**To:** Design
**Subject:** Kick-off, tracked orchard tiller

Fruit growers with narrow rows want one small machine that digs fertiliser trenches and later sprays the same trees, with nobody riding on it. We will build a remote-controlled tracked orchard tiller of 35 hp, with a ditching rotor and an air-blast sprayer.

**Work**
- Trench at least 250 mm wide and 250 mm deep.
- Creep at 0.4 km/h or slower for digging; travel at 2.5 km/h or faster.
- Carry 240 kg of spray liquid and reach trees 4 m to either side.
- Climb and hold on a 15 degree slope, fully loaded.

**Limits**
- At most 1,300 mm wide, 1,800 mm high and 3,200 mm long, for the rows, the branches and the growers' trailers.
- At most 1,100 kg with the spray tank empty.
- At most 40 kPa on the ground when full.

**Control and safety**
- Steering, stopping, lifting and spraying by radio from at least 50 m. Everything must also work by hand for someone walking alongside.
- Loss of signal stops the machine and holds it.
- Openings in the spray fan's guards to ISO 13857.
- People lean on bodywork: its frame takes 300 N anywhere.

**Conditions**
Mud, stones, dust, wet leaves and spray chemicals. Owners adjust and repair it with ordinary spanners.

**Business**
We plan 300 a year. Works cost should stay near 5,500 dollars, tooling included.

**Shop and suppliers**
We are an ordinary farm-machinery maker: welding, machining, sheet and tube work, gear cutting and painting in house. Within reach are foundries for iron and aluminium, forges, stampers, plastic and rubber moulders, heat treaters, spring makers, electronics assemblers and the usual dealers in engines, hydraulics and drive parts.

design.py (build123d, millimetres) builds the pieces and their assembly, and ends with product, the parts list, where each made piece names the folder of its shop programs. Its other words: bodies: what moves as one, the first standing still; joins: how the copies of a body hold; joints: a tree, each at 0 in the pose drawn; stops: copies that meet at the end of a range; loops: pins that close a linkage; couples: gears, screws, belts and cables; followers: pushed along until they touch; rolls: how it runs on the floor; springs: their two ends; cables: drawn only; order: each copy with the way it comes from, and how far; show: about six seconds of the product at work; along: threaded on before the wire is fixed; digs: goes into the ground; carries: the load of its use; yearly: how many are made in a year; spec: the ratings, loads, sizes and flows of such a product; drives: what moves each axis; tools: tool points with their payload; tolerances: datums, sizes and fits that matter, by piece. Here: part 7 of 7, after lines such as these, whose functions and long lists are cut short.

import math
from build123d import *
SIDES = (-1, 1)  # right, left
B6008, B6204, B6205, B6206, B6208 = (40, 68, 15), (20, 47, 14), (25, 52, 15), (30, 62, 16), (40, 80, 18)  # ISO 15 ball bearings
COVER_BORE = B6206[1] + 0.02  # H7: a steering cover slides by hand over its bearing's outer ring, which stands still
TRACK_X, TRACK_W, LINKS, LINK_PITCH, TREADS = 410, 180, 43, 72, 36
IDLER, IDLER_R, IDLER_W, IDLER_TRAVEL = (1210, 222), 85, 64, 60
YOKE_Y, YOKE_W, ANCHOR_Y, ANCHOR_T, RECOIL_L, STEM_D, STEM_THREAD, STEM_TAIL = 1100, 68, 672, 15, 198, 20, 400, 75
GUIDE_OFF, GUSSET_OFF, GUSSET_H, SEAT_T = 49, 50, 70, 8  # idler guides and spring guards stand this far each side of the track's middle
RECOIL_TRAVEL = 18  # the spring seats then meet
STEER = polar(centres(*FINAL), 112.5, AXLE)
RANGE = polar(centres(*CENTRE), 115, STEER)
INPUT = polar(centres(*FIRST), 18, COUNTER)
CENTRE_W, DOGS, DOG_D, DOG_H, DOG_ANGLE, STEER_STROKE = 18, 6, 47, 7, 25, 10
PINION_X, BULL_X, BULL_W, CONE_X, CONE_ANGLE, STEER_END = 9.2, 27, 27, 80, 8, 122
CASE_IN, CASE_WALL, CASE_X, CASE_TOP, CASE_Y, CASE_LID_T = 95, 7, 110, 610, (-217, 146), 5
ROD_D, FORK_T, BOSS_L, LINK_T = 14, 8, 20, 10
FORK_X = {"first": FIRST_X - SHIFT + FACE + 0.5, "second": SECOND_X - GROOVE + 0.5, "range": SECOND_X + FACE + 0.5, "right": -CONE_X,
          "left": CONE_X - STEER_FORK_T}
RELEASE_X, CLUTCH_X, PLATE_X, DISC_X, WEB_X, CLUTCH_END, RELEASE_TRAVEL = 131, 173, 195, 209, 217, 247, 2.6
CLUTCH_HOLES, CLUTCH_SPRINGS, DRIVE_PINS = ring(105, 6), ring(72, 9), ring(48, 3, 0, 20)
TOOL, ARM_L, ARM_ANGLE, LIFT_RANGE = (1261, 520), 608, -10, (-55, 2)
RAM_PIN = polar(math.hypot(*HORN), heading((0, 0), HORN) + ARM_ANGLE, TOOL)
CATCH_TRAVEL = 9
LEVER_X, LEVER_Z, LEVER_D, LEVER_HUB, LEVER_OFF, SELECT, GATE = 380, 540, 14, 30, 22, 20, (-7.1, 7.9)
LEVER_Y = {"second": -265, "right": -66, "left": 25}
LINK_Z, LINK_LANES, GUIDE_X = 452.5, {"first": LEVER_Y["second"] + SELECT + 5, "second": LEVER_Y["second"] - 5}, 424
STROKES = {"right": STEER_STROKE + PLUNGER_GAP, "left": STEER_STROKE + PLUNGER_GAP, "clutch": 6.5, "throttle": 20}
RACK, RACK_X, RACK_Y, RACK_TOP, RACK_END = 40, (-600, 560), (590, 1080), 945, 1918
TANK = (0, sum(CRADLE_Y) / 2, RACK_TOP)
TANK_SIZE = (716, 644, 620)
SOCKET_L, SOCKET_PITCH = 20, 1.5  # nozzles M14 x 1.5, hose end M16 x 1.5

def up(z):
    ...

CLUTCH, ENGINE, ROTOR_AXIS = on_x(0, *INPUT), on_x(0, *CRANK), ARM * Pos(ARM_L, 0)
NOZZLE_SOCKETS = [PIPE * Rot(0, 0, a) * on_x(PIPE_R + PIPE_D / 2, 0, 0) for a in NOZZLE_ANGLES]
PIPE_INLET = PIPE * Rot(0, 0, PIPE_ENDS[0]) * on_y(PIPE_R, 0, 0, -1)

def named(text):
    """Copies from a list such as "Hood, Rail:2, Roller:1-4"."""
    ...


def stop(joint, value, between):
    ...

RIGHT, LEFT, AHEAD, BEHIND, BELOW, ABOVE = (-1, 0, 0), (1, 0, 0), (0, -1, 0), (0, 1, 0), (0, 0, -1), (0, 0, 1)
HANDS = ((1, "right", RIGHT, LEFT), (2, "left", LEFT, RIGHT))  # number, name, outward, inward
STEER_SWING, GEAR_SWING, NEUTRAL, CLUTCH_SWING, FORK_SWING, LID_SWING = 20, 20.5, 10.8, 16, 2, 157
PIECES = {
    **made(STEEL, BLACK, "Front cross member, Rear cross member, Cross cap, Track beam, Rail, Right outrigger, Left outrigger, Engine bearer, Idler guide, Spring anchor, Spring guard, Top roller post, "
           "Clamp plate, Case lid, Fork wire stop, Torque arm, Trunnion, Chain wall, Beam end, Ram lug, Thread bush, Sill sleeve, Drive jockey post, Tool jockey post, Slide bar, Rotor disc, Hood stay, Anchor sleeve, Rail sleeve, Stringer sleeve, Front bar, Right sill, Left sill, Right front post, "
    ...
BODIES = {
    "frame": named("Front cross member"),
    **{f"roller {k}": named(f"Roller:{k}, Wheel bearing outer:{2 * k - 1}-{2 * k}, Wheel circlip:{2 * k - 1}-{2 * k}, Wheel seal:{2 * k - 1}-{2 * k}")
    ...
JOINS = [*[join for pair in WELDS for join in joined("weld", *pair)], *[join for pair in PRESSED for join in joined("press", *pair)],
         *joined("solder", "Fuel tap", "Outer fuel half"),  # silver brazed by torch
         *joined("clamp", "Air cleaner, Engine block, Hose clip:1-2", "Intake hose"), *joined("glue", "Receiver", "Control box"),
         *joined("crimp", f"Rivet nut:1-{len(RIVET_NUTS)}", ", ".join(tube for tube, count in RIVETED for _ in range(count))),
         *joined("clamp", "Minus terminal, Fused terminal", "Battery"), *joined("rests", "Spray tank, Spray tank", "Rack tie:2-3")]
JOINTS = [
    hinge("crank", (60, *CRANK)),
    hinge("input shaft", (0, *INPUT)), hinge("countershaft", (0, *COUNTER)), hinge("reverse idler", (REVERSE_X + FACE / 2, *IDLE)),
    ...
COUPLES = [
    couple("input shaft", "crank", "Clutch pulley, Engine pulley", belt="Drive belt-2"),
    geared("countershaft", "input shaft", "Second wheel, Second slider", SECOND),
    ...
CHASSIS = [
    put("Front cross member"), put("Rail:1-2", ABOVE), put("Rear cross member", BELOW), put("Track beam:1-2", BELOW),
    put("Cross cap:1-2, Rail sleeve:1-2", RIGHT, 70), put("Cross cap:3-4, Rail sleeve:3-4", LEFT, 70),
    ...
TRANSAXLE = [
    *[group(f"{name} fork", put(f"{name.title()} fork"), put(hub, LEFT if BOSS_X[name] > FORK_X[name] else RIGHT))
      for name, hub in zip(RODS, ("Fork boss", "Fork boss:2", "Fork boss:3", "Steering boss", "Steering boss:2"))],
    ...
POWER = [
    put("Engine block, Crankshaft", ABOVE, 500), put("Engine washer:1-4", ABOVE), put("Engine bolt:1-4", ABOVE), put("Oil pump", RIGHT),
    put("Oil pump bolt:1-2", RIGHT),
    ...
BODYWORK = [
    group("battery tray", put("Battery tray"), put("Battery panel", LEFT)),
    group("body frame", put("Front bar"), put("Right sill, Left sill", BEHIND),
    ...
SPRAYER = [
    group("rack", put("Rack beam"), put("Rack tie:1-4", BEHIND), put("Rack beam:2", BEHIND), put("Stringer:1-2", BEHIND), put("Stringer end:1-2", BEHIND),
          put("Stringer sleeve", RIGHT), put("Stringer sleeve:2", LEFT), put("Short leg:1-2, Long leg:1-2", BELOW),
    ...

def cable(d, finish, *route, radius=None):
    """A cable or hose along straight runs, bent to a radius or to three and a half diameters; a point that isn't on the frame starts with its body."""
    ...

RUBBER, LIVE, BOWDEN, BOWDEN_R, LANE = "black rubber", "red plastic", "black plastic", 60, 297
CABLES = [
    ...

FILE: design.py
    cable(8, RUBBER, (-344, -275, 385), (-257, -275, 385), (-257, -215, 400), (-257, 120, 400), (-155, 250, 400), (-155, 530, 400), (-155, 530, 490)),  # fuel
    # Spray: pick-up inside the tank, suction, return, delivery
    cable(20, RUBBER, (215, 1168, 1055), (215, 1100, 1055), (215, 950, 958)),
    cable(26, RUBBER, (215, 1213, 1055), (215, 1330, 1055), (420, 1520, 1150), (420, 1690, 1150), (272, 1690, 1150)),
    cable(20, RUBBER, (215, 1770, 1165), (115, 1770, 1165), (143, 1670, 1290), (143, 1500, 1290), (143, 1320, 1055), (143, 1217, 1055)),
    cable(16, RUBBER, (240, 1795, 1165), (240, 1870, 1165), (340, 1890, 980), (320, 2139, 880),
          *[tuple((PIPE_INLET * up(SOCKET_L + z)).position) for z in (90, 40)]),
]

product = {
    "name": "Remote-controlled tracked orchard tiller with sprayer",
    "yearly": 300,
    "pieces": PIECES,
    "bodies": BODIES,
    "joins": JOINS,
    "joints": JOINTS,
    "couples": COUPLES,
    "stops": [
        *[end for k, side, _, _ in HANDS for end in (
            stop(f"{side} yoke", 0, f"Tension nut:{2 * k - 1}, Spring anchor:{k}"), stop(f"{side} yoke", -RECOIL_TRAVEL, f"Spring seat:{2 * k - 1}-{2 * k}"),
            stop(f"{side} dog clutch", 0, f"Steering pinion:{k}, Centre gear"),
            stop(f"{side} dog clutch", STEER_STROKE, f"Steering pinion:{k}, Steering cover:{k}"))],
        stop("gear select", 0, "Gear lever block, Pivot hanger"), stop("gear select", SELECT, "Gear lever block, Long lever spacer"),
        stop("clutch lever", 0, "Clutch lever, Rest pin"), stop("lid", 0, "Hood lid, Hood"), stop("lid", LID_SWING, "Hood lid, Air cleaner"),
        *[end for k in (1, 2, 3) for end in (stop(f"catch {k}", 0, f"Catch hook:{k}, Catch keeper:{k}"),
                                             stop(f"catch {k}", CATCH_TRAVEL, f"Catch hook:{k}, Catch base:{k}"))]],
    "loops": [
        {"between": ["ram rod", "lift"], "at": [0, *RAM_PIN], "axis": LEFT},
        *[{"between": [f"{name} fork", f"{name} slider"], "type": "slot", "at": [FORK_X[name] + FORK_T / 2, *shaft], "axis": LEFT, "along": ABOVE}
          for name, shaft in (("first", INPUT), ("second", INPUT), ("range", RANGE))],
        # Slid back in neutral, the lever leaves this notch and works the first fork in the same way
        {"between": ["second fork", "gear select"], "type": "slot", "at": [LEVER_X, LEVER_Y["second"], LINK_Z], "axis": BEHIND, "along": ABOVE}],
    "followers": [
        *[{"joint": f"{side} fork", "between": named(f"Steering rod:{k}, Steering plunger:{k}"), "toward": -1} for k, side, _, _ in HANDS],
        {"joint": "clutch switch", "between": named("Switch plunger, Clutch fork"), "toward": -1},
        *[{"joint": f"{side} dog clutch", "between": named(f"Steering pinion:{k}, {side.title()} fork"), "toward": -1} for k, side, _, _ in HANDS],
        {"joint": "pressure plate", "between": named("Release bearing outer, Clutch fork"), "toward": 1},
        *[{"joint": f"detent {k + 1}", "between": named(f"Detent ball:{k + 1}, {rail} rail"), "toward": -1}
          for k, rail in enumerate(("First", "Second", "Range"))]],
    "springs": [
        *[spring for (k, side, _, _), s in zip(HANDS, SIDES) for spring in (
            {"copy": f"Recoil spring-{k}", "from": ["frame", [s * TRACK_X, ANCHOR_Y + SEAT_T, IDLER[1]]],
             "to": [f"{side} yoke", [s * TRACK_X, ANCHOR_Y + SEAT_T + RECOIL_L, IDLER[1]]]},
            {"copy": f"Steering spring-{k}", "from": [f"{side} dog clutch", [s * (CONE_X + 6), *STEER]],
             "to": ["steering shaft", [s * (STEER_END - 3), *STEER]]})],
        *[{"copy": f"Clutch spring-{k + 1}", "from": ["input shaft", (CLUTCH * seat * up(CLUTCH_X)).position],
           "to": ["pressure plate", (CLUTCH * seat * up(PLATE_X + 8)).position]}
          for k, seat in enumerate(CLUTCH_SPRINGS)]],
    "drives": [
        {"joint": "crank", "by": named("Engine block, Crankshaft"), "rated": 112, "peak": 125, "speed": 13200},
        {"joint": "lift", "by": named("Ram barrel, Ram rod"), "rated": 2300, "peak": 2300, "speed": 12, "brake": True},  # 140 bar, at the least leverage
        {"joint": "petrol shaft", "by": named("Petrol engine, Petrol shaft"), "rated": 12, "peak": 13, "speed": 21600},
        *[{"joint": f"{side} actuator", "by": named(f"Steering actuator:{k}, Steering plunger:{k}"), "rated": 2500, "peak": 2500, "speed": 8, "brake": True}
          for k, side, _, _ in HANDS],
        *[{"joint": f"{name} actuator", "by": named(f"Actuator body:{k + 1}, Actuator rod:{k + 1}"), "rated": 2000, "peak": 2200, "speed": 12, "brake": True}
          for k, name in enumerate(("clutch", "throttle"))]],
    "rolls": {"along": AHEAD, "wheels": [[f"roller {k}", f"Roller-{k}"] for k in (1, 4, 5, 8)], "driven_by": "roller 1"},
    "tools": [{"on": "Spray tank-1", "at": [*TANK[:2], RACK_TOP + TANK_SIZE[2] / 2], "payload_kg": 240}],
    "carries": [{"on": named("Rack tie:2-3"), "newtons": 2400}],
    "digs": BODIES["rotor"] + BODIES["lift"],
    "cables": CABLES,
    "tolerances": {"Steering cover": {"features": [{"at": [0, 0, STEER_END + B6206[2] / 2 - CASE_X], "d": COVER_BORE, "size": [-0.02, 0.01]}]}},  # 62 H7
    "order": CHASSIS + TRANSAXLE + POWER + BODYWORK + SPRAYER,
    "show": [
        {"light": True, "seconds": 0.5},
        {"move": {"crank": 3600, "petrol shaft": 1800}, "seconds": 1.5, "steady": True},
        {"move": {"crank": 7200, "petrol shaft": 3600, "lift": LIFT_RANGE[0]}, "seconds": 1.5, "steady": True},
        {"move": {"crank": 10800, "petrol shaft": 5400, "lift": 0}, "seconds": 1.5, "steady": True},
        {"move": {f"{name} actuator": stroke for name, stroke in STROKES.items()}, "seconds": 1.7}],
    "spec": {"grams": 850000, "volts": 12,  # estimate: a carrier of 680 kg, rack and dry sprayer 100, ditcher 70
             "loads": [{"joint": f"{side} sprocket", "newton_metres": 600} for _, side, _, _ in HANDS],  # the tracks slip on the soil below this, in every gear
             "flows": [{"of": "water", "bar": 15, "bore": 1.5, "in": (PIPE_INLET * up(SOCKET_L + 38)).position,
                        "out": (NOZZLE_SOCKETS[0] * up(SOCKET_L + 20)).position}]},
}
